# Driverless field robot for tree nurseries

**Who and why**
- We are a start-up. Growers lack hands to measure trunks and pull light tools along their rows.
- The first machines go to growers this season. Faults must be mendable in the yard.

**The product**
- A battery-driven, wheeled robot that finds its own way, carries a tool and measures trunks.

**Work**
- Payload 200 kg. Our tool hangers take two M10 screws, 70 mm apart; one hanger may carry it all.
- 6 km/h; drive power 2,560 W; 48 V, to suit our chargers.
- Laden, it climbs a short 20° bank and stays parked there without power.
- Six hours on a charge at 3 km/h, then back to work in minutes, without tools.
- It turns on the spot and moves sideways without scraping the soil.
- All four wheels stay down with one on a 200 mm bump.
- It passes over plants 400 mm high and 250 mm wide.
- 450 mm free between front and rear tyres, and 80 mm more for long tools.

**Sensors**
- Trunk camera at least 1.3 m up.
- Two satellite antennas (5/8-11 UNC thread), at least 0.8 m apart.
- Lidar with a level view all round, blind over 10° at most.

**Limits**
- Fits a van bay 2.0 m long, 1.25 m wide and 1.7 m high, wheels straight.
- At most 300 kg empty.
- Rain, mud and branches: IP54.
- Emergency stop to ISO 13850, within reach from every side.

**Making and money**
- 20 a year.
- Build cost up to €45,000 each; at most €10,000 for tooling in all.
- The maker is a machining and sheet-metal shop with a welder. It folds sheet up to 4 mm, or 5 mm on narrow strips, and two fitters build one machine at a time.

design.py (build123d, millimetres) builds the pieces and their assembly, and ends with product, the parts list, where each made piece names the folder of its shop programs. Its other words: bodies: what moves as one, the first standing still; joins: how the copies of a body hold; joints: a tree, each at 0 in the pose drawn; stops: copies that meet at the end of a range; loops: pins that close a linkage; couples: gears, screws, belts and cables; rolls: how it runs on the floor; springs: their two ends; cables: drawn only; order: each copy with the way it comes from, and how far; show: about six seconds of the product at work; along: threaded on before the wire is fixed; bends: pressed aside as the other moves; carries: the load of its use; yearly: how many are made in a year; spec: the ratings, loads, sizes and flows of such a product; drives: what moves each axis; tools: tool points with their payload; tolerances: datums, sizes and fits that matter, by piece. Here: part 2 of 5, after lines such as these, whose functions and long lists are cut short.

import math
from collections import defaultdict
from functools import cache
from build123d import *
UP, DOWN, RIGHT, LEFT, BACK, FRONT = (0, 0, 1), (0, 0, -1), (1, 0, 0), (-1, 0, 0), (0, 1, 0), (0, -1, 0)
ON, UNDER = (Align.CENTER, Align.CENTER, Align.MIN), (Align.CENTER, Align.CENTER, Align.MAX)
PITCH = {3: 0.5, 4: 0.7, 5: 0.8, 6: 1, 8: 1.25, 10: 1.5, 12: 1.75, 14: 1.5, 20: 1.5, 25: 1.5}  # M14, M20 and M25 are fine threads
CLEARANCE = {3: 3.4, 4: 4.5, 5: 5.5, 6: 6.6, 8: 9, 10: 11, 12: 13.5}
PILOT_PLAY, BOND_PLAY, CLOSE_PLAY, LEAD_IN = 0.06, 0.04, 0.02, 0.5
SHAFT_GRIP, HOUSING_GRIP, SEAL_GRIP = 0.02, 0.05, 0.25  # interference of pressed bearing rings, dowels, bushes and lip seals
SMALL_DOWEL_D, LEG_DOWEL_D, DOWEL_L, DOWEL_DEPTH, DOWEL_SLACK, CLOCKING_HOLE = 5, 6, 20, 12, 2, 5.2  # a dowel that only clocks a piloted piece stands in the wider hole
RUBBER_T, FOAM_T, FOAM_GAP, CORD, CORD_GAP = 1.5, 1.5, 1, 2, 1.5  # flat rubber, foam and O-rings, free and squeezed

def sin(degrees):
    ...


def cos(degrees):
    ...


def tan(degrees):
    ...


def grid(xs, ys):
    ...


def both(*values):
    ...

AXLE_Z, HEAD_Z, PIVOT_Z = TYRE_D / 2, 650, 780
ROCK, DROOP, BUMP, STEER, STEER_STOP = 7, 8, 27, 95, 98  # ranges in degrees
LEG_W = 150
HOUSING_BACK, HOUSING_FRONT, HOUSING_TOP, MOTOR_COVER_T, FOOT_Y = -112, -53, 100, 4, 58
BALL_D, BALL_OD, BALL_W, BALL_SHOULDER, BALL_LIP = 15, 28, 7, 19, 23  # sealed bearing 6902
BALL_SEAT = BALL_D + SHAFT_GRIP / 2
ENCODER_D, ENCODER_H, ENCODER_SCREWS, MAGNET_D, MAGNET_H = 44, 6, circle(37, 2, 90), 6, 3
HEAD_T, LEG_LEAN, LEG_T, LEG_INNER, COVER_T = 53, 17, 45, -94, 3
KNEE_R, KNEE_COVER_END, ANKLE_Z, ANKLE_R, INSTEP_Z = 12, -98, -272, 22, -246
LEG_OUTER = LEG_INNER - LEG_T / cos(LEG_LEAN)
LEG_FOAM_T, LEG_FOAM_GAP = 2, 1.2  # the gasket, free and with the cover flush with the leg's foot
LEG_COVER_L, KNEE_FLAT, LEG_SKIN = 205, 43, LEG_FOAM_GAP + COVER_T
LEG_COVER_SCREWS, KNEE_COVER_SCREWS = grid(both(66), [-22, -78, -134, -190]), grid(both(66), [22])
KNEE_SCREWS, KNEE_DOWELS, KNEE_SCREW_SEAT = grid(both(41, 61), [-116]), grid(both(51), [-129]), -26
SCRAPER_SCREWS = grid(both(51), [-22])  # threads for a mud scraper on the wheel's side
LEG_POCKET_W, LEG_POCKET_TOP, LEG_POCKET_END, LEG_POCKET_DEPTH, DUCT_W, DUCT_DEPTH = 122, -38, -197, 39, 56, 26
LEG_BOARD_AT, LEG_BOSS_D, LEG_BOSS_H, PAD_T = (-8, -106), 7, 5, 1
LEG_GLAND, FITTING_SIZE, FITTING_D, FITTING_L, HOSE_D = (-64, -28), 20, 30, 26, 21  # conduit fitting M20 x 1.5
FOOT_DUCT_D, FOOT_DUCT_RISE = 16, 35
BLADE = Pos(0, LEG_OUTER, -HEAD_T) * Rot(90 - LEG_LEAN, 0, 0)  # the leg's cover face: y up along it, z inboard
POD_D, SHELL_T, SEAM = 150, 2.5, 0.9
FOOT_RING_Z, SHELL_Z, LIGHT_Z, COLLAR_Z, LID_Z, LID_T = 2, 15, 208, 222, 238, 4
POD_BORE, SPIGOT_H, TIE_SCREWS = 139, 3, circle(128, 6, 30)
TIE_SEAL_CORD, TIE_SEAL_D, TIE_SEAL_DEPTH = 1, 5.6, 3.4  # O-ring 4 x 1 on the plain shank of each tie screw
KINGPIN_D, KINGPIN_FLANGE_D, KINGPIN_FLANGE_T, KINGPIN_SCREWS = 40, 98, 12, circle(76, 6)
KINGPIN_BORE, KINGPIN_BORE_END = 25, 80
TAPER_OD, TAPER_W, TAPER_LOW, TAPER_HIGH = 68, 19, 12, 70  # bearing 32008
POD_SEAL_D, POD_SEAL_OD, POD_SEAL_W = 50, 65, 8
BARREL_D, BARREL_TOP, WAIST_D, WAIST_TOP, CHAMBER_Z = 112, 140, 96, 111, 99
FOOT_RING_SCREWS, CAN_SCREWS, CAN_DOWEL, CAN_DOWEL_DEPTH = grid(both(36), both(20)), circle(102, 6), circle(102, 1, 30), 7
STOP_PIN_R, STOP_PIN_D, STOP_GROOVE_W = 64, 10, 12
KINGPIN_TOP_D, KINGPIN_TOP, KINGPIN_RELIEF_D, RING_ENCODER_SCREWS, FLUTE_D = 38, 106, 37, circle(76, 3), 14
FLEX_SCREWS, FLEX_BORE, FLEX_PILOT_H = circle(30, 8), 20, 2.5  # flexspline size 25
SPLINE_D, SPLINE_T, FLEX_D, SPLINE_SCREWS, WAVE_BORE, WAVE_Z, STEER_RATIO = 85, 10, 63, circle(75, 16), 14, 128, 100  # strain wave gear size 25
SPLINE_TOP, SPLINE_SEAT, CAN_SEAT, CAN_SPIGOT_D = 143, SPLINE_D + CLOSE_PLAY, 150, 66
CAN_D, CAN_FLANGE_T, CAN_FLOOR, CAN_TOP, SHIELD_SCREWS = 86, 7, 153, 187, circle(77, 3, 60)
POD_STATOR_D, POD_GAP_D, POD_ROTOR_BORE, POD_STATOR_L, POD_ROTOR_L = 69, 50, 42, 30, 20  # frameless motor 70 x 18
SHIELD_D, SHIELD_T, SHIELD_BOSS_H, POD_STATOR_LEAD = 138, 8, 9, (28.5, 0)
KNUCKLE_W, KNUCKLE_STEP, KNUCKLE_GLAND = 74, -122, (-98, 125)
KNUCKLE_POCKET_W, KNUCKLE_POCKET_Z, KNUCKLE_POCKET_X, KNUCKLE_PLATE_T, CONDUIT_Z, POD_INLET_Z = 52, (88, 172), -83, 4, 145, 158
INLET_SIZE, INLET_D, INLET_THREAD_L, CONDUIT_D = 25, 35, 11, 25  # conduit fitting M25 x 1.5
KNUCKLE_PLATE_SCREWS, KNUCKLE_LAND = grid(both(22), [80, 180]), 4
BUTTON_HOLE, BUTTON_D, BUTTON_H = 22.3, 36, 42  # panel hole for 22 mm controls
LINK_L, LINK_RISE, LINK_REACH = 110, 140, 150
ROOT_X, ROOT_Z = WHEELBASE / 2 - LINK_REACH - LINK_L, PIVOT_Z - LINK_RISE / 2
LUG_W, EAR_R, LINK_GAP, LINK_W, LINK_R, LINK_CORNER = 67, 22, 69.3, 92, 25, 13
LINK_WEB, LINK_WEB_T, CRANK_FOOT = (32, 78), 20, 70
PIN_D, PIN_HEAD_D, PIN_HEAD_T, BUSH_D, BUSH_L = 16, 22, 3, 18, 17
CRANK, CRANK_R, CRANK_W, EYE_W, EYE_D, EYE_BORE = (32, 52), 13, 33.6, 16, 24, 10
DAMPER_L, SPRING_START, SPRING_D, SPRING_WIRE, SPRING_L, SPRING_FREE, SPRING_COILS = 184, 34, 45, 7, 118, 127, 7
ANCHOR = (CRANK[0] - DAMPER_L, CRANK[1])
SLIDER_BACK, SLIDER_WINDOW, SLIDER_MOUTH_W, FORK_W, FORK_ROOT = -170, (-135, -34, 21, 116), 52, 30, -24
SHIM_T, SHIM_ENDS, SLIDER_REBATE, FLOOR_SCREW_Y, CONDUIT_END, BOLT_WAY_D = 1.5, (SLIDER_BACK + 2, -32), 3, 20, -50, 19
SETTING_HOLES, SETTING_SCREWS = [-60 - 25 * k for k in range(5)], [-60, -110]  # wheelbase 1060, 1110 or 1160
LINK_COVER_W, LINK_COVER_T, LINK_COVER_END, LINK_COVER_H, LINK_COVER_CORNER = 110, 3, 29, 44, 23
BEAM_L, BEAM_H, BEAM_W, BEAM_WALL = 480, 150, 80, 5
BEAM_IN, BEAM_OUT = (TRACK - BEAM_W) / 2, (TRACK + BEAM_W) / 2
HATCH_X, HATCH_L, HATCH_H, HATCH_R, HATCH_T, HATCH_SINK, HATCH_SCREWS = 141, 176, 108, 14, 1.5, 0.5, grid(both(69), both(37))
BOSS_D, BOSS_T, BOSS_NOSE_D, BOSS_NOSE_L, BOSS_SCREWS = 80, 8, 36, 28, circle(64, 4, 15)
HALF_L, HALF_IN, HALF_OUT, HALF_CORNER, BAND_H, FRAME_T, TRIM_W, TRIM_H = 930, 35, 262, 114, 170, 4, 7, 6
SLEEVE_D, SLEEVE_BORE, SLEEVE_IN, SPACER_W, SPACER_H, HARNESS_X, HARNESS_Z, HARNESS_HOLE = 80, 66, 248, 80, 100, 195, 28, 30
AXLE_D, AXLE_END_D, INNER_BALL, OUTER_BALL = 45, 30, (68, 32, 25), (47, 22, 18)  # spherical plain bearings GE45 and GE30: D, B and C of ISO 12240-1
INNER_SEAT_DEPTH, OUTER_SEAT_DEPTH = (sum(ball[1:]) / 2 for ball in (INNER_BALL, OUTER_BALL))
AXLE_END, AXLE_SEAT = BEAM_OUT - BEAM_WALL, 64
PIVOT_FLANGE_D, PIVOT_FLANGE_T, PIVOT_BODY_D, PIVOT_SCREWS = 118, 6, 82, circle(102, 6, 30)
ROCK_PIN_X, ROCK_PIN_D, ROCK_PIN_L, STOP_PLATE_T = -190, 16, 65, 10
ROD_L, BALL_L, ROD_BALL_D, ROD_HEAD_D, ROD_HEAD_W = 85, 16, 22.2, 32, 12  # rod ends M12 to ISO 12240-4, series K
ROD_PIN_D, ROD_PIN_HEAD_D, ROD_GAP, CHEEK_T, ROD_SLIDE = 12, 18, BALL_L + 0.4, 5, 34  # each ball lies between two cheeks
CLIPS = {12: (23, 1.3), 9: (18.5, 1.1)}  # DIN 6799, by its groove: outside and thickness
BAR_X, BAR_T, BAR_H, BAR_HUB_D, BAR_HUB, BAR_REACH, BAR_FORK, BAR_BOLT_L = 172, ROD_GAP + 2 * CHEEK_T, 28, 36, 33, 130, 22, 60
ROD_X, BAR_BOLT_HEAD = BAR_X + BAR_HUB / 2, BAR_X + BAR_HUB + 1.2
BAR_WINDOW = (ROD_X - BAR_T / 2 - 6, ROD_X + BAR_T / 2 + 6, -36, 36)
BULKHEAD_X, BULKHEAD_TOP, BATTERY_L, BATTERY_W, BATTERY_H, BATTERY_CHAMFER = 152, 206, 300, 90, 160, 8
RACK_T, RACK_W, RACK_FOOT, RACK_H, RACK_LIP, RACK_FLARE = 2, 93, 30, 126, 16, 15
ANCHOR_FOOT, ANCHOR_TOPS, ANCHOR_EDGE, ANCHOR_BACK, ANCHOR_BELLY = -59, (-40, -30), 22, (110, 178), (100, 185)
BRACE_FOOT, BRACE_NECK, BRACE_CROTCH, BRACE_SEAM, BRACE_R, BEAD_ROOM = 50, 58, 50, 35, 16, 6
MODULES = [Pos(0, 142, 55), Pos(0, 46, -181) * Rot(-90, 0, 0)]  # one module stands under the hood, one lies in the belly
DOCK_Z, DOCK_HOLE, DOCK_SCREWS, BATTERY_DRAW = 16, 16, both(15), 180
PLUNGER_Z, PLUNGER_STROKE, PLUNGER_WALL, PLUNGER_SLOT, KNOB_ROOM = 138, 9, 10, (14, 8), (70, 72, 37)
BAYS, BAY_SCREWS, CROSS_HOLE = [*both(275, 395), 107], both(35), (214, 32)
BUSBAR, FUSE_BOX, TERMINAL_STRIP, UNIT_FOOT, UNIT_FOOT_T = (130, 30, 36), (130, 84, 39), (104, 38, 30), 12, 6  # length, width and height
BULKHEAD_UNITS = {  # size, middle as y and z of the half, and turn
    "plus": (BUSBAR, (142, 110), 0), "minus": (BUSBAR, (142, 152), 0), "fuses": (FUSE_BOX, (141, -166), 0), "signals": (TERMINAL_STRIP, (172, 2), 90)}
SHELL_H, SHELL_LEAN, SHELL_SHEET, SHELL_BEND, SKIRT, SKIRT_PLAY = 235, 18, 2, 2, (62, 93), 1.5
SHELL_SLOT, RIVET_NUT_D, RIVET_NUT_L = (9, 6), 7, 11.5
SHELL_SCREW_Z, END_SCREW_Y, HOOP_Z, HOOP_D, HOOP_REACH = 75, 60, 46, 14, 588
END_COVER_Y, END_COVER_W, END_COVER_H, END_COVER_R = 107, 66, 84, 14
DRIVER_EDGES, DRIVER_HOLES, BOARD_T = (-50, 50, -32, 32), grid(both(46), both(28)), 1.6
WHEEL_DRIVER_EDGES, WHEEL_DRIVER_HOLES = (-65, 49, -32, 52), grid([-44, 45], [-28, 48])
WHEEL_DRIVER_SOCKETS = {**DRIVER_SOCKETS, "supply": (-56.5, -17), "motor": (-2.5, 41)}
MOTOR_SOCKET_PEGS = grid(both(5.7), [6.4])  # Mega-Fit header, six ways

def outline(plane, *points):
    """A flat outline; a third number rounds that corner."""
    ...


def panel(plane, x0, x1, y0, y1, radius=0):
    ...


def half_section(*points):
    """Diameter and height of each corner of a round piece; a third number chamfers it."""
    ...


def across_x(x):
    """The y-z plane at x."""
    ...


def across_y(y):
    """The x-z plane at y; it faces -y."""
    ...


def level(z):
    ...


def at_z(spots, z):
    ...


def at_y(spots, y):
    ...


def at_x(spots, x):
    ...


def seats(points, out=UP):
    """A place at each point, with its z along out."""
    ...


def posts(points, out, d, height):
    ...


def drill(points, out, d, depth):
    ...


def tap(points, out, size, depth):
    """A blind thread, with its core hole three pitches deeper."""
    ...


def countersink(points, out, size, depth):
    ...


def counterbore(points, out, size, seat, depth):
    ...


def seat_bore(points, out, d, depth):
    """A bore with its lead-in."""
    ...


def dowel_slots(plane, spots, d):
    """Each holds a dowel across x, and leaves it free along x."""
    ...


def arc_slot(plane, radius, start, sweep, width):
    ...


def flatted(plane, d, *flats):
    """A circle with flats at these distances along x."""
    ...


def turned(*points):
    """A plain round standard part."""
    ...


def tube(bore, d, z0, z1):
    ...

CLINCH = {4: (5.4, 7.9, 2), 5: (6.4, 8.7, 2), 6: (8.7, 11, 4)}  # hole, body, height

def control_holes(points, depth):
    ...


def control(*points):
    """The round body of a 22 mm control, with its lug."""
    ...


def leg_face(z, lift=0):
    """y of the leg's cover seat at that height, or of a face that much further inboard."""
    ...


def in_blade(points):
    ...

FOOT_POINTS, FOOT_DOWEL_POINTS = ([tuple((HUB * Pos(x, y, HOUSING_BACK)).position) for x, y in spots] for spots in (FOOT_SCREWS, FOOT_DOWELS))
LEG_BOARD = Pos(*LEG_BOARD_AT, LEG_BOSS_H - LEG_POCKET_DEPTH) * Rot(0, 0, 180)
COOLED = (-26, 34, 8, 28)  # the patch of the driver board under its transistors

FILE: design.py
@cache
def make_leg():
    hub_z, foot_z = AXLE_Z - HEAD_Z, FOOT_POINTS[0][2]
    up, outboard = (0, cos(LEG_LEAN), sin(LEG_LEAN)), (0, sin(LEG_LEAN), -cos(LEG_LEAN))
    duct = (0, sin(LEG_LEAN - FOOT_DUCT_RISE), -cos(LEG_LEAN - FOOT_DUCT_RISE))
    with BuildPart() as part:
        extrude(outline(
            Plane(BLADE.inverse() * across_x(-LEG_W / 2).location),
            (leg_face(-HEAD_T, LEG_SKIN), -HEAD_T), (leg_face(ANKLE_Z, LEG_SKIN), ANKLE_Z, ANKLE_R), (HOUSING_BACK, hub_z + FOOT_Y), (HOUSING_BACK, hub_z + HOUSING_TOP),
            (leg_face(INSTEP_Z, -LEG_T), INSTEP_Z, 12), (LEG_INNER, -HEAD_T)), LEG_W)
        extrude(panel(level(0), -LEG_W, LEG_W, -LEG_COVER_L - 0.5, 20), LEG_SKIN + 1, mode=Mode.SUBTRACT)
        extrude(panel(level(0), -LEG_POCKET_W / 2, LEG_POCKET_W / 2, LEG_POCKET_END, LEG_POCKET_TOP, 11), -LEG_POCKET_DEPTH, mode=Mode.SUBTRACT)
        extrude(panel(level(0), -DUCT_W / 2, DUCT_W / 2, LEG_POCKET_TOP - 5, 20), -DUCT_DEPTH, mode=Mode.SUBTRACT)
        bosses, wall, r = [tuple((LEG_BOARD * Pos(x, y)).position) for x, y in WHEEL_DRIVER_HOLES], -LEG_POCKET_W / 2, LEG_BOSS_D / 2
        for x, y, z in bosses:
            if x - wall > 12:
                posts([(x, y, z)], DOWN, LEG_BOSS_D, LEG_BOSS_H)
            else:  # too near the wall for a cutter to pass, so it grows from it
                side = [(wall - 2, 12), (wall, 12), (wall, r, 4.5), (x + r, r, 3)]
                extrude(outline(level(z), *[(u, y + v, *more) for u, v, *more in side], *[(u, y - v, *more) for u, v, *more in side[::-1]]), -LEG_BOSS_H)
        extrude(panel(Plane(LEG_BOARD).offset(-PAD_T), *COOLED, 3), PAD_T - LEG_BOSS_H)
        tap(bosses, UP, 3, 7.5)
        tap(at_z(LEG_COVER_SCREWS, 0), UP, 4, 8)
        tap(in_blade(at_z(KNEE_SCREWS, -HEAD_T)), up, 10, 20)
        tap(in_blade(FOOT_POINTS), outboard, 10, 20)
        drill(in_blade(at_z(KNEE_DOWELS, -HEAD_T)), up, LEG_DOWEL_D - SHAFT_GRIP, DOWEL_L / 2)
        drill(in_blade(FOOT_DOWEL_POINTS), outboard, LEG_DOWEL_D - SHAFT_GRIP, DOWEL_L / 2)
        tap(at_z(SCRAPER_SCREWS, -LEG_T), DOWN, 5, 8)
        drill([Vector(in_blade([(0, HOUSING_BACK, foot_z)])[0]) + Vector(duct) * 8], duct, FOOT_DUCT_D, 110)
    return part.part


@cache
def make_leg_head():
    with BuildPart() as part:
        extrude(outline(across_x(-LEG_W / 2), (LEG_OUTER, -HEAD_T), (leg_face(-COVER_T), -COVER_T, KNEE_R), (KNEE_COVER_END, -COVER_T), (KNEE_COVER_END, 0), (0, 0), (0, -HEAD_T)), LEG_W)
        Cylinder(LEG_W / 2, HEAD_T, align=UNDER)
        seat_bore([(0, 0, 0)], UP, KINGPIN_FLANGE_D, KINGPIN_FLANGE_T)
        drill([(0, 0, 0)], UP, 50, HEAD_T - 8)
        counterbore(at_z(KINGPIN_SCREWS, -HEAD_T), DOWN, 10, 11, HEAD_T - KINGPIN_FLANGE_T)
        counterbore(at_z(KNEE_SCREWS, -COVER_T), UP, 10, -KNEE_SCREW_SEAT - COVER_T, HEAD_T)
        drill(at_z(KNEE_DOWELS[:1], -HEAD_T), DOWN, LEG_DOWEL_D + CLOSE_PLAY, DOWEL_DEPTH)
        extrude(dowel_slots(level(-HEAD_T), KNEE_DOWELS[1:], LEG_DOWEL_D), DOWEL_DEPTH, mode=Mode.SUBTRACT)
        extrude(panel(across_y(-53), -DUCT_W / 2, DUCT_W / 2, -45, -17, 10.5), 100, mode=Mode.SUBTRACT)  # duct from the hose to the leg
        extrude(outline(level(-HEAD_T), (-DUCT_W / 2, LEG_OUTER - 15), (DUCT_W / 2, LEG_OUTER - 15), (DUCT_W / 2, LEG_INNER - 16, 10.5), (-DUCT_W / 2, LEG_INNER - 16, 10.5)), 18.5, mode=Mode.SUBTRACT)
        for side in (1, -1):
            drill(at_x([LEG_GLAND], side * LEG_W / 2), (side, 0, 0), FITTING_SIZE, 13)
            drill(at_x([LEG_GLAND], side * LEG_W / 2), (side, 0, 0), FITTING_SIZE - PITCH[FITTING_SIZE], LEG_W / 2 - 18)
        drill([(0, STOP_PIN_R, 0)], UP, STOP_PIN_D - SHAFT_GRIP, 12)
        tap([(BLADE * Pos(x, y)).position for x, y in KNEE_COVER_SCREWS], BLADE.z_axis.direction, 4, 8)
    return part.part


@cache
def make_leg_gasket():
    with BuildPart() as part:  # one sheet of soft closed-cell foam under both covers, which are screwed only along their sides
        extrude(panel(level(0), 0.5 - LEG_W / 2, LEG_W / 2 - 0.5, -LEG_COVER_L, KNEE_FLAT, 1), LEG_FOAM_T)
        drill(at_z(LEG_COVER_SCREWS + KNEE_COVER_SCREWS, LEG_FOAM_T), UP, CLEARANCE[4], LEG_FOAM_T)
    return part.part


@cache
def make_leg_cover():
    with BuildPart() as part:
        extrude(panel(level(0), -LEG_W / 2, LEG_W / 2, -LEG_COVER_L, -0.3, 1), COVER_T)
        countersink(at_z(LEG_COVER_SCREWS, COVER_T), UP, 4, COVER_T)
    return part.part


@cache
def make_knee_cover():
    end, hem = KNEE_COVER_END - 0.5, lambda lift: (LEG_OUTER - lift * cos(LEG_LEAN), lift * sin(LEG_LEAN) - HEAD_T)
    with BuildPart() as part:
        extrude(outline(
            across_x(-LEG_W / 2), hem(LEG_FOAM_GAP), (leg_face(-COVER_T, LEG_FOAM_GAP), -COVER_T, KNEE_R), (end, -COVER_T), (end, 0), (leg_face(0, LEG_SKIN), 0, KNEE_R + COVER_T), hem(LEG_SKIN)), LEG_W)
        countersink([(BLADE * Pos(x, y, LEG_SKIN)).position for x, y in KNEE_COVER_SCREWS], BLADE.z_axis.direction, 4, COVER_T)
    return part.part


def board(edges, holes):
    with BuildPart() as part:
        extrude(panel(level(0), *edges, 3), BOARD_T)
        drill(at_z(holes, BOARD_T), UP, 3.2, BOARD_T)
    return part.part


@cache
def make_driver_board():
    return board(DRIVER_EDGES, DRIVER_HOLES)


@cache
def make_wheel_driver_board():
    with BuildPart() as part:
        add(board(WHEEL_DRIVER_EDGES, WHEEL_DRIVER_HOLES))
        drill([Vector(*WHEEL_DRIVER_SOCKETS["motor"], BOARD_T) + Vector(*peg) for peg in MOTOR_SOCKET_PEGS], UP, 3, BOARD_T)
    return part.part


@cache
def make_thermal_pad():
    with BuildPart() as part:
        extrude(panel(level(0), *COOLED, 3), -PAD_T)
    return part.part


# ================================================================ steering pod
LOW_PIN_Z = ROOT_Z - HEAD_Z
KNUCKLE_END, SHELL_BORE = -LINK_REACH - EAR_R, POD_D - 2 * SHELL_T
NUT_Z, SHIELD_TOP, SHELL_GAP = TAPER_HIGH + TAPER_W, CAN_TOP + SHIELD_T, math.degrees(math.asin((KNUCKLE_W + 1) / SHELL_BORE))


def eared_end(plane, x, back, low, high, pin_low):
    """The side of a link carrier: a block from back to its pins at x, with an ear round each pin, toward +x if back is less."""
    front = x + math.copysign(EAR_R, x - back)
    with BuildSketch(plane) as sketch:
        add(panel(Plane.XY, back, x, low, high))
        add(panel(Plane.XY, x, front, pin_low, pin_low + LINK_RISE))
        with Locations((x, pin_low), (x, pin_low + LINK_RISE)):
            Circle(EAR_R)
        fillet([v for v in sketch.vertices() if abs(v.X - 2 * x + front) < 0.1 and min(abs(v.Y - low), abs(v.Y - high)) < 0.01], 8.5)
    return sketch.sketch


def pin_bores(x, pin_low):
    for side in (1, -1):
        seat_bore(at_y([(x, pin_low), (x, pin_low + LINK_RISE)], side * LUG_W / 2), (0, side, 0), BUSH_D, LUG_W / 2)


def knuckle_pocket(plane, land=0):
    low, high = KNUCKLE_POCKET_Z
    return panel(plane, -KNUCKLE_POCKET_W / 2 - land, KNUCKLE_POCKET_W / 2 + land, low - land, high + land, 10.5 + land)


def barrel(plane, d):
    """The kingpin's barrel, blended into the knuckle."""
    with BuildSketch(plane) as sketch:
        Circle(d / 2)
        add(panel(Plane.XY, -60, 0, -KNUCKLE_W / 2, KNUCKLE_W / 2))
        fillet([v for v in sketch.vertices() if abs(abs(v.Y) - KNUCKLE_W / 2) < 0.01 and abs(math.hypot(v.X, v.Y) - d / 2) < 0.01], 11)
    return sketch.sketch


@cache
def make_steering_housing():
    top, strip = LOW_PIN_Z + LINK_RISE, SHELL_Z + SPIGOT_H + 0.3
    with BuildPart() as part:
        extrude(eared_end(across_y(KNUCKLE_W / 2), -LINK_REACH, -POD_D / 4, LOW_PIN_Z, top, LOW_PIN_Z), KNUCKLE_W)
        for side in (1, -1):
            extrude(panel(level(0), KNUCKLE_END - 1, KNUCKLE_STEP, side * LUG_W / 2, side * KNUCKLE_W), LID_Z, mode=Mode.SUBTRACT)
        with BuildSketch(level(strip)):  # the strip that closes the pod's shell
            Circle(POD_D / 2)
            add(panel(Plane.XY, -POD_D, 0, -KNUCKLE_W / 2, KNUCKLE_W / 2), mode=Mode.INTERSECT)
        extrude(amount=LIGHT_Z - SEAM - strip)
        drill([(0, 0, LID_Z)], UP, SHELL_BORE, LID_Z - BARREL_TOP)
        posts([(0, 0, TAPER_LOW)], UP, WAIST_D, WAIST_TOP - TAPER_LOW)
        extrude(barrel(level(strip), WAIST_D), WAIST_TOP - strip)
        extrude(barrel(level(WAIST_TOP), BARREL_D), BARREL_TOP - WAIST_TOP)
        seat_bore([(0, 0, TAPER_LOW)], DOWN, TAPER_OD - HOUSING_GRIP, TAPER_W)
        seat_bore([(0, 0, BARREL_TOP)], UP, SPLINE_SEAT, BARREL_TOP - CHAMBER_Z)  # it centres the circular spline itself, and is bored with the upper bearing's seat
        seat_bore([(0, 0, CHAMBER_Z)], UP, TAPER_OD - HOUSING_GRIP, CHAMBER_Z - TAPER_HIGH)
        drill([(0, 0, TAPER_HIGH)], UP, TAPER_OD - 7, TAPER_HIGH)
        extrude(knuckle_pocket(across_x(KNUCKLE_POCKET_X)), -100, mode=Mode.SUBTRACT)
        extrude(knuckle_pocket(across_x(KNUCKLE_END), KNUCKLE_LAND), FOAM_GAP, mode=Mode.SUBTRACT)
        drill([(KNUCKLE_POCKET_X, 0, POD_INLET_Z)], LEFT, 25, 15)  # harness into the pod
        drill([(KNUCKLE_POCKET_X, 0, CHAMBER_Z + 6)], LEFT, 8, 44)  # lead of the kingpin's encoder
        for side in (1, -1):
            drill(at_y([KNUCKLE_GLAND], side * KNUCKLE_W / 2), (0, side, 0), FITTING_SIZE, (KNUCKLE_W - KNUCKLE_POCKET_W) / 2)
        pin_bores(-LINK_REACH, LOW_PIN_Z)
        tap(at_z(FOOT_RING_SCREWS, TAPER_LOW), DOWN, 5, 13)
        tap(at_z(CAN_SCREWS, BARREL_TOP), UP, 5, 15)
        drill(at_z(CAN_DOWEL, BARREL_TOP), UP, SMALL_DOWEL_D - SHAFT_GRIP, CAN_DOWEL_DEPTH)
        drill(at_z(RING_ENCODER_SCREWS, BARREL_TOP), UP, FLUTE_D, BARREL_TOP - CHAMBER_Z)  # room for tap and driver
        tap(at_z(RING_ENCODER_SCREWS, CHAMBER_Z), UP, 3, 7)
        tap(at_x(KNUCKLE_PLATE_SCREWS, KNUCKLE_END), LEFT, 4, 8)
    return part.part


@cache
def make_knuckle_gasket():
    with BuildPart() as part:
        extrude(knuckle_pocket(level(0), KNUCKLE_LAND - 0.3), FOAM_T)
        extrude(knuckle_pocket(level(0), -0.5), FOAM_T, mode=Mode.SUBTRACT)
    return part.part


@cache
def make_knuckle_plate():
    with BuildPart() as part:
        extrude(panel(level(0), -32, 32, 72, 188, 5), KNUCKLE_PLATE_T)
        countersink(at_z(KNUCKLE_PLATE_SCREWS, KNUCKLE_PLATE_T), UP, 4, KNUCKLE_PLATE_T)
        drill([(0, CONDUIT_Z, KNUCKLE_PLATE_T)], UP, INLET_SIZE, KNUCKLE_PLATE_T)
    return part.part


@cache
def make_kingpin():
    seat, pilot = KINGPIN_D + SHAFT_GRIP, KINGPIN_TOP + FLEX_PILOT_H
    with BuildPart() as part:
        revolve(half_section(
            (KINGPIN_BORE, -KINGPIN_FLANGE_T), (KINGPIN_FLANGE_D - PILOT_PLAY, -KINGPIN_FLANGE_T, 1), (KINGPIN_FLANGE_D - PILOT_PLAY, 0, LEAD_IN), (POD_SEAL_D, 0), (POD_SEAL_D, TAPER_LOW, 1), (seat, TAPER_LOW),
            (seat, NUT_Z - 3), (KINGPIN_RELIEF_D, NUT_Z - 3), (KINGPIN_RELIEF_D, NUT_Z), (KINGPIN_D, NUT_Z), (KINGPIN_D, CHAMBER_Z, LEAD_IN), (KINGPIN_TOP_D, CHAMBER_Z), (KINGPIN_TOP_D, KINGPIN_TOP),
            (FLEX_BORE - CLOSE_PLAY, KINGPIN_TOP), (FLEX_BORE - CLOSE_PLAY, pilot, LEAD_IN), (0, pilot), (0, KINGPIN_BORE_END), (KINGPIN_BORE, KINGPIN_BORE_END)), Axis.Z)  # thread M40 x 1.5 for the locknut
        drill(at_z(KINGPIN_SCREWS, 0), UP, 10, KINGPIN_FLANGE_T)
        tap(at_z(FLEX_SCREWS, KINGPIN_TOP), UP, 6, 11.5)
    return part.part


def make_taper_cone():
    return turned((KINGPIN_D, 0), (57, 0), (51, TAPER_W), (KINGPIN_D, TAPER_W))


def make_taper_cup():
    return turned((56.3, 4), (TAPER_OD, 4), (TAPER_OD, TAPER_W), (51.5, TAPER_W))


@cache
def make_locknut():
    with BuildPart() as part:
        revolve(half_section((KINGPIN_D, 0), (50, 0), (58, 2.5), (58, 9), (KINGPIN_D, 9)), Axis.Z)
        with PolarLocations(29, 4):
            Box(5, 6, 20, mode=Mode.SUBTRACT)
    return part.part


@cache
def make_foot_ring():
    top, seal, sweep = SHELL_Z + SPIGOT_H, FOOT_RING_Z + POD_SEAL_W, STEER_STOP - math.degrees((STOP_GROOVE_W - STOP_PIN_D) / 2 / STOP_PIN_R)
    with BuildPart() as part:
        revolve(half_section(
            (POD_SEAL_OD, FOOT_RING_Z, LEAD_IN), (POD_D, FOOT_RING_Z, LEAD_IN), (POD_D, SHELL_Z), (SHELL_BORE - 0.3, SHELL_Z), (SHELL_BORE - 0.3, top, LEAD_IN), (WAIST_D + 0.1, top, LEAD_IN),
            (WAIST_D + 0.1, TAPER_LOW), (60, TAPER_LOW), (60, seal), (POD_SEAL_OD, seal)), Axis.Z)
        extrude(arc_slot(level(FOOT_RING_Z), STOP_PIN_R, 90 - sweep, 2 * sweep, STOP_GROOVE_W), 7, mode=Mode.SUBTRACT)  # the steering's hard stops
        counterbore(at_z(FOOT_RING_SCREWS, FOOT_RING_Z), DOWN, 5, 5.5, TAPER_LOW - FOOT_RING_Z)
    return part.part


@cache
def make_ring_encoder():
    with BuildPart() as part:
        revolve(half_section((57, 0), (84, 0), (84, 3), (69, 3), (69, 6), (57, 6)), Axis.Z)
        drill(at_z(RING_ENCODER_SCREWS, 3), UP, CLEARANCE[3], 3)
    return part.part


@cache
def make_flexspline():
    with BuildPart() as part:
        revolve(half_section((FLEX_BORE, KINGPIN_TOP), (FLEX_D, KINGPIN_TOP), (FLEX_D, SPLINE_TOP - 1), (FLEX_D - 2, SPLINE_TOP - 1), (FLEX_D - 2, KINGPIN_TOP + 1), (40, KINGPIN_TOP + 1), (40, KINGPIN_TOP + 6), (FLEX_BORE, KINGPIN_TOP + 6)), Axis.Z)
        drill(at_z(FLEX_SCREWS, KINGPIN_TOP + 6), UP, CLEARANCE[6], 6)
    return part.part


@cache
def make_circular_spline():
    with BuildPart() as part:
        revolve(half_section((FLEX_D + 0.6, SPLINE_TOP - SPLINE_T), (SPLINE_D, SPLINE_TOP - SPLINE_T), (SPLINE_D, SPLINE_TOP), (FLEX_D + 0.6, SPLINE_TOP)), Axis.Z)
        drill(at_z(SPLINE_SCREWS, SPLINE_TOP), UP, CLEARANCE[4], SPLINE_T)
    return part.part


@cache
def make_wave_generator():
    with BuildPart() as part:
        revolve(half_section((0, WAVE_Z), (26, WAVE_Z), (26, WAVE_Z + 4), (FLEX_D - 2.4, WAVE_Z + 4), (FLEX_D - 2.4, SPLINE_TOP - 1), (0, SPLINE_TOP - 1)), Axis.Z)
        extrude(flatted(level(WAVE_Z), WAVE_BORE, WAVE_BORE / 2 - 1), SPLINE_TOP - WAVE_Z, mode=Mode.SUBTRACT)
    return part.part


@cache
def make_spline_carrier():
    with BuildPart() as part:  # the circular spline is screwed under it, and goes over the flexspline before the motor comes
        revolve(half_section(
            (SPLINE_SEAT, BARREL_TOP, LEAD_IN), (BARREL_D, BARREL_TOP), (BARREL_D, CAN_SEAT), (CAN_SPIGOT_D, CAN_SEAT, LEAD_IN), (CAN_SPIGOT_D, SPLINE_TOP), (SPLINE_SEAT, SPLINE_TOP)), Axis.Z)
        drill(at_z(SPLINE_SCREWS, CAN_SEAT), UP, 4, CAN_SEAT - SPLINE_TOP)
        drill(at_z(CAN_SCREWS, CAN_SEAT), UP, CLEARANCE[5], CAN_SEAT - BARREL_TOP)
        drill(at_z(CAN_DOWEL, CAN_SEAT), UP, CLOCKING_HOLE, CAN_SEAT - BARREL_TOP)
    return part.part


@cache
def make_motor_can():
    flange, spigot = CAN_SEAT + CAN_FLANGE_T, CAN_SPIGOT_D - CLOSE_PLAY
    with BuildPart() as part:
        revolve(half_section(
            (BALL_LIP, SPLINE_TOP), (spigot, SPLINE_TOP, LEAD_IN), (spigot, CAN_SEAT), (BARREL_D, CAN_SEAT), (BARREL_D, flange, LEAD_IN), (CAN_D, flange), (CAN_D, CAN_TOP, LEAD_IN),
            (POD_STATOR_D + PILOT_PLAY, CAN_TOP, LEAD_IN), (POD_STATOR_D + PILOT_PLAY, CAN_FLOOR), (BALL_OD, CAN_FLOOR, LEAD_IN), (BALL_OD, CAN_FLOOR - BALL_W), (BALL_LIP, CAN_FLOOR - BALL_W)), Axis.Z)
        drill(at_z(CAN_SCREWS, flange), UP, CLEARANCE[5], CAN_FLANGE_T)
        drill(at_z(CAN_DOWEL, flange), UP, CLOCKING_HOLE, CAN_FLANGE_T)
        tap(at_z(SHIELD_SCREWS, CAN_TOP), UP, 4, 10)
    return part.part


POD_ROTOR_Z, SHIELD_Z = CAN_FLOOR + (POD_STATOR_L - POD_ROTOR_L) / 2, CAN_TOP - SPIGOT_H


@cache
def make_steering_shaft():
    drum, end, top = POD_ROTOR_BORE - PILOT_PLAY, POD_ROTOR_Z + POD_ROTOR_L, SHIELD_TOP - 1
    with BuildPart() as part:  # austenitic steel, which leaves the field of the encoder's magnet alone
        revolve(half_section(
            (0, WAVE_Z), (WAVE_BORE - BOND_PLAY, WAVE_Z, LEAD_IN), (WAVE_BORE - BOND_PLAY, SPLINE_TOP - 1), (BALL_SEAT, SPLINE_TOP - 1), (BALL_SEAT, CAN_FLOOR), (BALL_SHOULDER, CAN_FLOOR), (BALL_SHOULDER, POD_ROTOR_Z - 2),
            (POD_ROTOR_BORE + 3, POD_ROTOR_Z - 2), (POD_ROTOR_BORE + 3, POD_ROTOR_Z), (drum, POD_ROTOR_Z), (drum, end, LEAD_IN), (BALL_SHOULDER, end), (BALL_SHOULDER, SHIELD_Z), (BALL_SEAT, SHIELD_Z),
            (BALL_SEAT, top, LEAD_IN), (MAGNET_D + 0.1, top), (MAGNET_D + 0.1, top - MAGNET_H), (0, top - MAGNET_H)), Axis.Z)
        extrude(panel(level(WAVE_Z), WAVE_BORE / 2 - 1 - BOND_PLAY, WAVE_BORE, -6, 6), SPLINE_TOP - 1 - WAVE_Z, mode=Mode.SUBTRACT)
    return part.part


@cache
def make_end_shield():
    with BuildPart() as part:  # it carries the upper rotor bearing, the encoder, the driver board and the tie screws of the lid
        posts([(0, 0, CAN_TOP)], UP, SHIELD_D, SHIELD_T)
        posts([(0, 0, CAN_TOP)], DOWN, POD_STATOR_D, SPIGOT_H)
        posts(at_z(DRIVER_HOLES, SHIELD_TOP), UP, 7, SHIELD_BOSS_H)
        seat_bore([(0, 0, SHIELD_Z)], DOWN, BALL_OD + 0.02, BALL_W + 0.3)
        drill([(0, 0, SHIELD_TOP)], UP, BALL_LIP, SHIELD_T)
        drill([(-SHIELD_D / 2 + 8, 0, SHIELD_TOP)], UP, 34, SHIELD_T)  # way for the harness
        drill(at_z([spot for spot in CAN_SCREWS if spot[0] > -50], SHIELD_TOP), UP, 11, SHIELD_T)  # ways to the can's screws
        drill(at_z([POD_STATOR_LEAD], SHIELD_TOP), UP, 9, SHIELD_T + SPIGOT_H)
        drill(at_z(SHIELD_SCREWS, SHIELD_TOP), UP, CLEARANCE[4], SHIELD_T)
        drill(at_z(TIE_SCREWS, SHIELD_TOP), UP, 4, SHIELD_T)
        tap(at_z(ENCODER_SCREWS, SHIELD_TOP), UP, 3, 6)
        tap(at_z(DRIVER_HOLES, SHIELD_TOP + SHIELD_BOSS_H), UP, 3, 7.5)
    return part.part


@cache
def make_pod_shell():
    with BuildPart() as part:
        revolve(panel(Plane.XZ.rotated((0, 0, SHELL_GAP - 180)), SHELL_BORE / 2, POD_D / 2, SHELL_Z, LIGHT_Z), Axis.Z, 360 - 2 * SHELL_GAP)
    return part.part


def pod_ring(low, high, rebate):
    """A ring of the pod's top, with a spigot below and a rebate for an O-ring above."""
    with BuildPart() as part:
        revolve(half_section((POD_BORE, low - SPIGOT_H), (SHELL_BORE - 0.4, low - SPIGOT_H, LEAD_IN), (SHELL_BORE - 0.4, low), (POD_D, low), (POD_D, high), (SHELL_BORE, high), (SHELL_BORE, high - rebate), (POD_BORE, high - rebate)), Axis.Z)
    return part.part


@cache
def make_light_ring():
    return pod_ring(LIGHT_Z, COLLAR_Z, SPIGOT_H + CORD_GAP)


@cache
def make_pod_collar():
    return pod_ring(COLLAR_Z, LID_Z, CORD_GAP)


@cache
def make_pod_lid():
    with BuildPart() as part:
        Cylinder(POD_D / 2, LID_T, align=ON)
        control_holes([(0, 0, LID_T)], LID_T)
        countersink(at_z(TIE_SCREWS, LID_T), UP, 4, LID_T)
        drill(at_z(TIE_SCREWS, LID_T), UP, TIE_SEAL_D, TIE_SEAL_DEPTH)
    return part.part


def make_stop_button():
    return control((0, -19), (22, -19), (22, 0), (76, 0), (76, 1), (BUTTON_D - 2, 1), (BUTTON_D - 2, 14), (BUTTON_D, 16), (BUTTON_D, BUTTON_H - 7), (0, BUTTON_H - 7))


def make_stop_cap():
    return turned((0, BUTTON_H - 7), (BUTTON_D + 1, BUTTON_H - 7), (BUTTON_D + 1, BUTTON_H - 3), (BUTTON_D - 10, BUTTON_H), (0, BUTTON_H))


# ================================================================ suspension
def link_body(web_side):
    """Two cheeks and the web that joins them along their upper (1) or lower (-1) edges."""
    a, b, c = -LINK_R, LINK_L + LINK_R, LINK_CORNER
    with BuildPart() as part:
        cheek = [(a, c - LINK_R), (a + c, -LINK_R), (b - c, -LINK_R), (b, c - LINK_R), (b, LINK_R - c), (b - c, LINK_R), (a + c, LINK_R), (a, LINK_R - c)]
        extrude(outline(across_y(LINK_W / 2), *[(x, z, 14) for x, z in cheek]), LINK_W)
        for x0, x1 in ((a - 20, LINK_WEB[0]), (LINK_WEB[1], b + 20)):
            extrude(panel(level(0), x0, x1, -LINK_GAP / 2, LINK_GAP / 2, 8.5), LINK_R, both=True, mode=Mode.SUBTRACT)
        extrude(panel(level(web_side * (LINK_R - LINK_WEB_T)), a, b, -LINK_GAP / 2, LINK_GAP / 2), -web_side * 2 * LINK_R, mode=Mode.SUBTRACT)
        for side in (1, -1):
            seat_bore(at_y([(0, 0), (LINK_L, 0)], side * LINK_W / 2), (0, side, 0), PIN_D, LINK_W / 2)
    return part.part


@cache
def make_upper_link():
    return link_body(1)


@cache
def make_lower_link():
    (x, z), root = CRANK, LINK_WEB_T - LINK_R
    with BuildPart() as part:
        add(link_body(-1))
        with BuildSketch(across_y(CRANK_W / 2)):  # the crank that presses the damper
            with Locations(CRANK):
                Circle(CRANK_R)
            add(outline(Plane.XY, (x, root), (CRANK_FOOT, root), (CRANK_FOOT, LINK_R + 5), (x + CRANK_R * cos(43), z + CRANK_R * sin(43)), CRANK))
            fillet(vertices().sort_by_distance((x, z - CRANK_R, 0))[0], 6.5)
        extrude(amount=CRANK_W)
        extrude(panel(level(z - 20), 0, LINK_L, -EYE_W / 2 - 0.2, EYE_W / 2 + 0.2), 40, mode=Mode.SUBTRACT)
        drill(at_y([CRANK], CRANK_W / 2), BACK, EYE_BORE, CRANK_W / 2)
        drill(at_y([CRANK], -CRANK_W / 2), FRONT, 8, CRANK_W / 2)
    return part.part


PIN_FLOAT, CLIP_PLAY = 0.3, 0.1
LINK_CLIP, ROD_CLIP = CLIPS


def clipped_pin(size, head, grip, groove):
    """A headed pin with the groove for a DIN 6799 clip."""
    d, start = size - 0.04, -grip - PIN_FLOAT
    end = start - CLIPS[groove][1] - CLIP_PLAY
    with BuildPart() as part:
        revolve(half_section((0, PIN_HEAD_T), (head, PIN_HEAD_T, LEAD_IN), (head, 0), (d, 0), (d, start), (groove, start), (groove, end), (d, end), (d, start - 4, 1), (0, start - 4)), Axis.Z)
    return part.part


@cache
def make_link_pin():
    return clipped_pin(PIN_D, PIN_HEAD_D, LINK_W, LINK_CLIP)


def make_bush():
    return turned((PIN_D + 0.04, 1 - BUSH_L), (BUSH_D + HOUSING_GRIP, 1 - BUSH_L), (BUSH_D + HOUSING_GRIP, 0), (24, 0), (24, 1), (PIN_D + 0.04, 1))

@cache
def make_link_cover():
    a, b, h, c, t = -LINK_COVER_END, LINK_L + LINK_COVER_END, LINK_COVER_H, LINK_COVER_CORNER, LINK_COVER_T
    inner, hook = LINK_COVER_W / 2 - t, LINK_W / 2 + 0.2
    with BuildPart() as part:
        extrude(outline(across_y(LINK_COVER_W / 2), *[(x, z, 8) for x, z in ((a, c - h), (a + c, -h), (b - c - 6, -h), (b, c - h), (b, h - c), (b - c - 6, h), (a + c, h), (a, h - c))]), LINK_COVER_W)
        fillet(part.faces().filter_by(Axis.Y).edges(), 2)
        extrude(outline(across_y(inner), (a - 5, -h - 5), (b + 5, -h - 5), (b + 5, h - c + 7), (b - 15, h - c + 7), (b - c - 7, h - t), (a + c + 1, h - t), (a + 12, h - c + 7), (a - 5, h - c + 7)), 2 * inner, mode=Mode.SUBTRACT)
        for side in (1, -1):  # ribs that lie on the link and snap under its cheeks
            rib = [(inner + 1, h - 1), (LINK_GAP / 2, h - 1), (LINK_GAP / 2, LINK_R), (hook, LINK_R), (hook, LINK_R - 5), (inner - 1, LINK_R - 10), (inner - 1, 6 - LINK_R), (hook, 2 - LINK_R), (hook, -LINK_R - 0.1),
                   (hook - 0.9, -LINK_R - 0.1), (hook - 0.9, -LINK_R - 1.5), (inner + 1, -LINK_R - 14)]
            extrude(outline(across_x(LINK_WEB[0]), *[(side * y, z) for y, z in rib]), LINK_WEB[1] - LINK_WEB[0])
        for x in (LINK_WEB[0] - 3.2, LINK_WEB[1] + 0.2):  # tongues on either side of the web
            extrude(panel(level(LINK_R - 4), x, x + 3, -15, 15), h - LINK_R + 3)
    return part.part


@cache
def make_slider():
    (x0, x1, z0, z1), top = SLIDER_WINDOW, LINK_RISE - SHIM_T
    with BuildPart() as part:
        extrude(eared_end(across_y(LUG_W / 2), 0, SLIDER_BACK, 0, top, 0), LUG_W)
        for z, out in ((0, -1), (top, 1)):  # a lead-in, and rebates that clear the inner corners of the beam
            extrude(outline(across_y(LUG_W / 2), (SLIDER_BACK, z), (SLIDER_BACK + 2, z), (SLIDER_BACK, z - 2 * out)), LUG_W, mode=Mode.SUBTRACT)
            for y in (LUG_W / 2, SLIDER_REBATE - LUG_W / 2):
                extrude(panel(across_y(y), SLIDER_BACK - 20, 1 - EAR_R, z - out * SLIDER_REBATE, z + out * 40, 8.5), SLIDER_REBATE, mode=Mode.SUBTRACT)
        extrude(panel(across_y(LUG_W / 2), x0, x1, z0, z1, 10.5), LUG_W, mode=Mode.SUBTRACT)
        extrude(panel(across_x(x1 - 11), -SLIDER_MOUTH_W / 2, SLIDER_MOUTH_W / 2, z0 + 1, z1 - 2, 10.5), 80, mode=Mode.SUBTRACT)
        extrude(panel(level(z1 - 3), FORK_ROOT, 2 * EAR_R, -FORK_W / 2, FORK_W / 2, 8.5), 60, mode=Mode.SUBTRACT)  # the conduit rises into this fork on a bump
        extrude(panel(across_x(SLIDER_BACK), -EYE_W / 2 - 0.2, EYE_W / 2 + 0.2, ANCHOR[1] - 22, ANCHOR[1] + 22, 6.5), x0 - SLIDER_BACK + 1, mode=Mode.SUBTRACT)
        drill(at_y([ANCHOR], LUG_W / 2), BACK, BOLT_WAY_D, (LUG_W - CRANK_W) / 2)
        drill(at_y([ANCHOR], LUG_W / 2), BACK, EYE_BORE, LUG_W / 2)
        drill(at_y([ANCHOR], -LUG_W / 2), FRONT, 8, LUG_W / 2)
        pin_bores(0, 0)
        tap([(x, 0, top) for x in SETTING_HOLES], UP, 8, 15)
        tap(at_z(grid(SETTING_HOLES, both(FLOOR_SCREW_Y)), 0), DOWN, 8, 13)
    return part.part


@cache
def make_slider_shim():
    half = LUG_W / 2 - SLIDER_REBATE
    with BuildPart() as part:  # its thickness is chosen to fill each beam, so that the slider bears on floor and roof without play
        extrude(panel(level(LINK_RISE), *SHIM_ENDS, -half, half, 3), -SHIM_T)
        drill([(x, 0, LINK_RISE) for x in SETTING_HOLES], UP, CLEARANCE[8], SHIM_T)
    return part.part


@cache
def make_side_shim():
    (x0, _, z0, z1), edge = SLIDER_WINDOW, SLIDER_REBATE + 1
    with BuildPart() as part:  # one on each flank, chosen to fill the beam within 0.1: the beam's walls hold the wheel's toe, not the screws' friction
        extrude(panel(level(0), *SHIM_ENDS, edge, LINK_RISE - SHIM_T - edge, 3), SHIM_T)
        extrude(panel(level(0), x0, 0, z0, z1, 10.5), SHIM_T, mode=Mode.SUBTRACT)
        drill(at_z([ANCHOR], SHIM_T), UP, BOLT_WAY_D, SHIM_T)
    return part.part


def damper_stroke(lift):
    """How much longer the damper is with the links raised by that angle."""
    x, z = CRANK
    return math.dist(ANCHOR, (x * cos(lift) - z * sin(lift), x * sin(lift) + z * cos(lift))) - DAMPER_L


PISTON_Z, PISTON_T, SEAT_Z = 76, 10, SPRING_START + SPRING_L


def damper_eye(z):
    posts([(0, -EYE_W / 2, z)], BACK, EYE_D, EYE_W)
    drill([(0, EYE_W / 2, z)], BACK, EYE_BORE + 0.04, EYE_W)


@cache
def make_damper_body():
    low, high = PISTON_Z + damper_stroke(BUMP), PISTON_Z + PISTON_T + damper_stroke(-DROOP)
    with BuildPart() as part:
        revolve(half_section((0, 8), (14, 8), (14, 22), (28, 22), (28, SPRING_START - 6), (SPRING_D + 1, SPRING_START - 6), (SPRING_D + 1, SPRING_START), (28, SPRING_START), (28, 112, 2), (12.1, 112), (12.1, high), (22.1, high), (22.1, low), (0, low)), Axis.Z)
        damper_eye(0)
    return part.part


@cache
def make_damper_rod():
    with BuildPart() as part:
        revolve(half_section((0, PISTON_Z), (22, PISTON_Z), (22, PISTON_Z + PISTON_T), (12, PISTON_Z + PISTON_T), (12, SEAT_Z - 4), (30, SEAT_Z - 4), (30, SEAT_Z + 10), (14, SEAT_Z + 10), (14, DAMPER_L - 8), (0, DAMPER_L - 8)), Axis.Z)
        damper_eye(DAMPER_L)
    return part.part


def make_spring_seat():
    return tube(30, SPRING_D + 1, SEAT_Z, SEAT_Z + 8)  # a ring nut that sets the preload


@cache
def make_suspension_spring():
    return tube(SPRING_D - 2 * SPRING_WIRE, SPRING_D, 0, SPRING_L)


# ================================================================ half frame
def half_plan(inset=0):
    """The corners of a half seen from above, from its inner face round the outside."""
    x, y, slide = HALF_L / 2 - inset, HALF_OUT - inset, inset * tan(22.5)
    side = [(x, HALF_IN + inset), (x, HALF_OUT - HALF_CORNER - slide), (HALF_L / 2 - HALF_CORNER - slide, y)]
    return side + [(-a, b) for a, b in side[::-1]]


def corner_spot(end, along, z, inset=0):
    """A place on a slanted corner of the band, that far from its middle toward the end face, with z pointing out."""
    middle = Vector(end * (HALF_L - HALF_CORNER) / 2, HALF_OUT - HALF_CORNER / 2, z)
    out = Vector(end, 1, 0).normalized()
    return Plane(middle + Vector(end, -1, 0).normalized() * along - out * inset, z_dir=out).location


def shell_screws(up):
    """Where the screws of the hood (1) or belly (-1) sit on the band."""
    return [place for end in (1, -1) for place in (*seats([(end * HALF_L / 2, END_SCREW_Y, up * SHELL_SCREW_Z)], (end, 0, 0)), corner_spot(end, -10, up * SHELL_SCREW_Z))]


HOOP_GLANDS = [corner_spot(end, 45, HOOP_Z) for end in (1, -1)]
END_COVERS = [Plane((end * HALF_L / 2, END_COVER_Y, 0), x_dir=(0, end, 0), z_dir=(end, 0, 0)).location for end in (1, -1)]
HARNESS_SPOTS = grid(both(HARNESS_X), [HARNESS_Z])


def pierce(places, d, depth):
    with Locations(*places):
        Cylinder(d / 2, depth, align=UNDER, mode=Mode.SUBTRACT)


@cache
def make_band():
    out, inside = half_plan(), half_plan(FRAME_T)
    with BuildPart() as part:
        extrude(outline(level(-BAND_H / 2), out[0], *[(*p, 2.5 * FRAME_T) for p in out[1:5]], out[5], (inside[5][0], HALF_IN), *[(*p, 1.5 * FRAME_T) for p in inside[4:0:-1]], (inside[0][0], HALF_IN)), BAND_H)
        drill([(0, HALF_OUT, 0)], BACK, SLEEVE_D + 0.4, FRAME_T)
        drill(at_y(HARNESS_SPOTS, HALF_OUT), BACK, HARNESS_HOLE, FRAME_T)
        for screw in shell_screws(1) + shell_screws(-1):  # slots along the band
            with BuildSketch(Plane(screw.position, x_dir=screw.z_axis.direction.cross(Vector(UP)), z_dir=screw.z_axis.direction)):
                SlotOverall(*SHELL_SLOT)
            extrude(amount=-FRAME_T, mode=Mode.SUBTRACT)
        pierce(HOOP_GLANDS, FITTING_SIZE, FRAME_T)
        pierce(END_COVERS, CLINCH[5][0], FRAME_T)
    return part.part


@cache
def make_end_cover():
    with BuildPart() as part:
        extrude(panel(level(0), -END_COVER_W / 2, END_COVER_W / 2, -END_COVER_H / 2, END_COVER_H / 2, END_COVER_R), HATCH_T)
        drill([(0, 0, HATCH_T)], UP, CLEARANCE[5], HATCH_T)
    return part.part


@cache
def make_inner_wall():
    with BuildPart() as part:
        Box(HALF_L - 2 * FRAME_T, BAND_H, FRAME_T, align=ON)
        drill([(0, 0, FRAME_T)], UP, PIVOT_BODY_D + 0.2, FRAME_T)
        drill(at_z(PIVOT_SCREWS, FRAME_T), UP, CLINCH[6][0], FRAME_T)
        drill(at_z(grid(BAYS, BAY_SCREWS), FRAME_T), UP, CLEARANCE[4], FRAME_T)
        extrude(panel(level(0), *BAR_WINDOW, 5), FRAME_T, mode=Mode.SUBTRACT)  # way for the balance bar
    return part.part


@cache
def make_rocker_stop_plate():
    sweep = ROCK - math.degrees(1 / -ROCK_PIN_X)
    with BuildPart() as part:  # the ends of its slot take the weight of a lifted corner
        extrude(panel(level(0), ROCK_PIN_X - 25, ROCK_PIN_X + 25, -48, 48, 10), STOP_PLATE_T)
        extrude(arc_slot(level(0), -ROCK_PIN_X, 180 - sweep, 2 * sweep, ROCK_PIN_D + 2), STOP_PLATE_T, mode=Mode.SUBTRACT)
    return part.part


@cache
def make_bar_curtain():
    x0, x1, y0, y1 = BAR_WINDOW
    with BuildPart() as part:  # a slit sheet that keeps rain out of the balance bar's way
        extrude(panel(level(0), x0 - 8, x1 + 8, y0 - 8, y1 + 8, 8), RUBBER_T)
        extrude(panel(level(0), ROD_X - BAR_T / 2, ROD_X + BAR_T / 2, -BAR_H / 2, BAR_H / 2), RUBBER_T, mode=Mode.SUBTRACT)
        extrude(panel(level(0), ROD_X - 0.4, ROD_X + 0.4, y0 + 2, y1 - 2), RUBBER_T, mode=Mode.SUBTRACT)
    return part.part


@cache
def make_rod_anchor():
    inner, outer, toe = HALF_IN + FRAME_T, HALF_OUT - FRAME_T, 7
    with BuildPart() as part:  # two of these span the half and take the tie rod between them, in their own plane; their eyes are reamed in line after welding
        extrude(outline(
            level(0), (inner, ANCHOR_TOPS[0]), (inner, ANCHOR_FOOT), (inner + toe, ANCHOR_FOOT, 6), *[(y, -ROD_L - ANCHOR_EDGE, 25) for y in ANCHOR_BELLY], (outer - toe, ANCHOR_FOOT, 6), (outer, ANCHOR_FOOT),
            (outer, ANCHOR_TOPS[1]), *[(y, ANCHOR_EDGE - ROD_L, 20) for y in ANCHOR_BACK[::-1]], (ANCHOR_BACK[0] - 25, ANCHOR_TOPS[0], 20)), CHEEK_T)
        drill([(BAR_REACH, -ROD_L, CHEEK_T)], UP, ROD_PIN_D, CHEEK_T)
    return part.part


@cache
def make_frame_brace():
    inner, outer = HALF_IN + FRAME_T, HALF_OUT - FRAME_T
    arm = [(BRACE_FOOT, inner), (BRACE_FOOT, inner + BRACE_NECK, BRACE_R), (BULKHEAD_X, outer - BRACE_SEAM), (BULKHEAD_X, outer - BEAD_ROOM), (BULKHEAD_X - BEAD_ROOM, outer), (BULKHEAD_X - BRACE_SEAM, outer)]
    with BuildPart() as part:  # a flat V from the inner bearing to the two spacers, level with their floors: it keeps the half square against side forces at its wheels
        extrude(outline(level(0), *arm, (0, inner + BRACE_CROTCH, BRACE_R), *[(-x, *rest) for x, *rest in arm[::-1]]), FRAME_T)
        drill([(0, inner, FRAME_T)], UP, 2 * BRACE_R, FRAME_T)  # room for the pivot housing's lowest nut
    return part.part


def on_bulkhead(module, y, z):
    """A spot of a battery module's end, as y and z of the half."""
    return tuple((module * Pos(0, y, z)).position)[1:]


def unit_screws(size):
    return grid(both((size[0] - UNIT_FOOT) / 2), [0])


@cache
def make_bulkhead():
    inner, outer, clear = HALF_IN + FRAME_T, HALF_OUT - FRAME_T, 5
    taper = lambda z: outer - 24 - (z - SKIRT[1]) * tan(SHELL_LEAN)  # clear of the door's latches
    edge = [(outer, SKIRT[0] - 3), (outer - clear, SKIRT[0] - 3), (outer - clear, SKIRT[1] - 8), (taper(SKIRT[1] + 4), SKIRT[1] + 4)]
    with BuildPart() as part:
        extrude(outline(
            level(0), *edge, (taper(BULKHEAD_TOP), BULKHEAD_TOP, 8), (90, BULKHEAD_TOP, 8), (inner + clear, 100), (inner + clear, edge[0][1]), (inner, edge[0][1]),
            (inner, -edge[0][1]), (inner + clear, -edge[0][1]), (inner + clear, -229), (taper(229), -229, 8), *[(y, -z) for y, z in edge[::-1]]), FRAME_T)
        holes = {DOCK_HOLE: [on_bulkhead(m, 0, DOCK_Z) for m in MODULES], HARNESS_HOLE: [CROSS_HOLE], CLEARANCE[4]: [on_bulkhead(m, y, DOCK_Z) for m in MODULES for y in DOCK_SCREWS],
                 4: [(y + u * cos(turn), z + u * sin(turn)) for size, (y, z), turn in BULKHEAD_UNITS.values() for u, _ in unit_screws(size)]}
        for d, spots in holes.items():
            drill(at_z(spots, FRAME_T), UP, d, FRAME_T)
        with BuildSketch():  # a plunger's pin finds its slot wherever the module lies in its rack
            for module, turn in zip(MODULES, (0, 90)):
                with Locations(on_bulkhead(module, 0, PLUNGER_Z)):
                    SlotOverall(*PLUNGER_SLOT, rotation=turn)
        extrude(amount=FRAME_T, mode=Mode.SUBTRACT)
    return part.part


@cache
def make_battery_rack():
    half, t = RACK_W / 2, RACK_T
    tip = (half + RACK_LIP * sin(RACK_FLARE), RACK_H + RACK_LIP * cos(RACK_FLARE))
    with BuildPart() as part:  # two of these angles make a bay; their lips lead the module in, and hold a lying one until it is nearly out
        extrude(outline(
            across_x(-BULKHEAD_X), (half - RACK_FOOT, 0), (half, 0, t), (half, RACK_H, 2 * t), tip, (tip[0] + t * cos(RACK_FLARE), tip[1] - t * sin(RACK_FLARE)),
            (half + t, RACK_H - t * tan(RACK_FLARE / 2), t), (half + t, -t, 2 * t), (half - RACK_FOOT, -t)), 2 * BULKHEAD_X)
        for end in (1, -1):
            extrude(panel(across_y(half + t), end * 15, end * (BULKHEAD_X - 30), 22, RACK_H - 24, 12), t, mode=Mode.SUBTRACT)
    return part.part


@cache
def make_spacer():
    with BuildPart() as part:
        extrude(panel(level(0), -SPACER_W / 2, SPACER_W / 2, -SPACER_H / 2, SPACER_H / 2, 4), BEAM_IN - HALF_OUT)
        extrude(panel(level(0), 4 - SPACER_W / 2, SPACER_W / 2 - 4, 4 - SPACER_H / 2, SPACER_H / 2 - 4), BEAM_IN - HALF_OUT, mode=Mode.SUBTRACT)
    return part.part


@cache
def make_beam_tube():
    y, z = BEAM_W / 2, BEAM_H / 2
    with BuildPart() as part:
        extrude(panel(across_x(0), -y, y, -z, z, BEAM_WALL), BEAM_L / 2, both=True)
        extrude(panel(across_x(0), BEAM_WALL - y, y - BEAM_WALL, BEAM_WALL - z, z - BEAM_WALL), BEAM_L / 2, both=True, mode=Mode.SUBTRACT)
    return part.part


@cache
def make_beam():
    face = BEAM_W / 2
    with BuildPart() as part:
        add(make_beam_tube())
        for x in both(HATCH_X):
            extrude(panel(across_y(face), x - HATCH_L / 2 - 0.6, x + HATCH_L / 2 + 0.6, -HATCH_H / 2 - 0.6, HATCH_H / 2 + 0.6, HATCH_R + 0.6), HATCH_SINK, mode=Mode.SUBTRACT)
            extrude(panel(across_y(face), x - 58, x + 58, -44, 44, HATCH_R), BEAM_WALL, mode=Mode.SUBTRACT)
            drill([(x + u, face, z) for u, z in HATCH_SCREWS], BACK, 5, BEAM_WALL)
        drill([(0, face, 0)], BACK, OUTER_BALL[0] + 1, BEAM_WALL)
        drill(at_y(BOSS_SCREWS, face), BACK, CLEARANCE[6], BEAM_WALL)
        drill([(0, -face, 0)], FRONT, SLEEVE_D + 0.3, BEAM_WALL)
        drill(at_y(HARNESS_SPOTS, -face), FRONT, HARNESS_HOLE + 2, BEAM_WALL)
        settings = both(*[ROOT_X + s for s in SETTING_SCREWS])
        drill(at_z(grid(settings, [0]), BEAM_H / 2), UP, CLEARANCE[8], BEAM_WALL)
        drill(at_z(grid(settings, both(FLOOR_SCREW_Y)), -BEAM_H / 2), DOWN, CLEARANCE[8], BEAM_WALL)
    return part.part


@cache
def make_hatch():
    with BuildPart() as part:
        extrude(panel(level(0), -HATCH_L / 2, HATCH_L / 2, -HATCH_H / 2, HATCH_H / 2, HATCH_R), HATCH_T)
        drill(at_z(HATCH_SCREWS, HATCH_T), UP, CLEARANCE[5], HATCH_T)
    return part.part


OUTBOARD = Rot(-90, 0, 0)  # round pieces of the pivot have their z along the half's y
BOSS_SPOTS = [(x, -z) for x, z in BOSS_SCREWS]


@cache
def make_beam_sleeve():
    d, shoulder = OUTER_BALL[0], AXLE_END - OUTER_SEAT_DEPTH
    with BuildPart() as part:
        revolve(half_section((SLEEVE_BORE, SLEEVE_IN, 1), (SLEEVE_D, SLEEVE_IN, 1), (SLEEVE_D, AXLE_END, 1), (d, AXLE_END, LEAD_IN), (d, shoulder), (d - 5, shoulder), (d - 5, shoulder - 8), (SLEEVE_BORE, shoulder - 8)), Axis.Z)
        tap(at_z(BOSS_SPOTS, AXLE_END), UP, 6, 14)
    return part.part
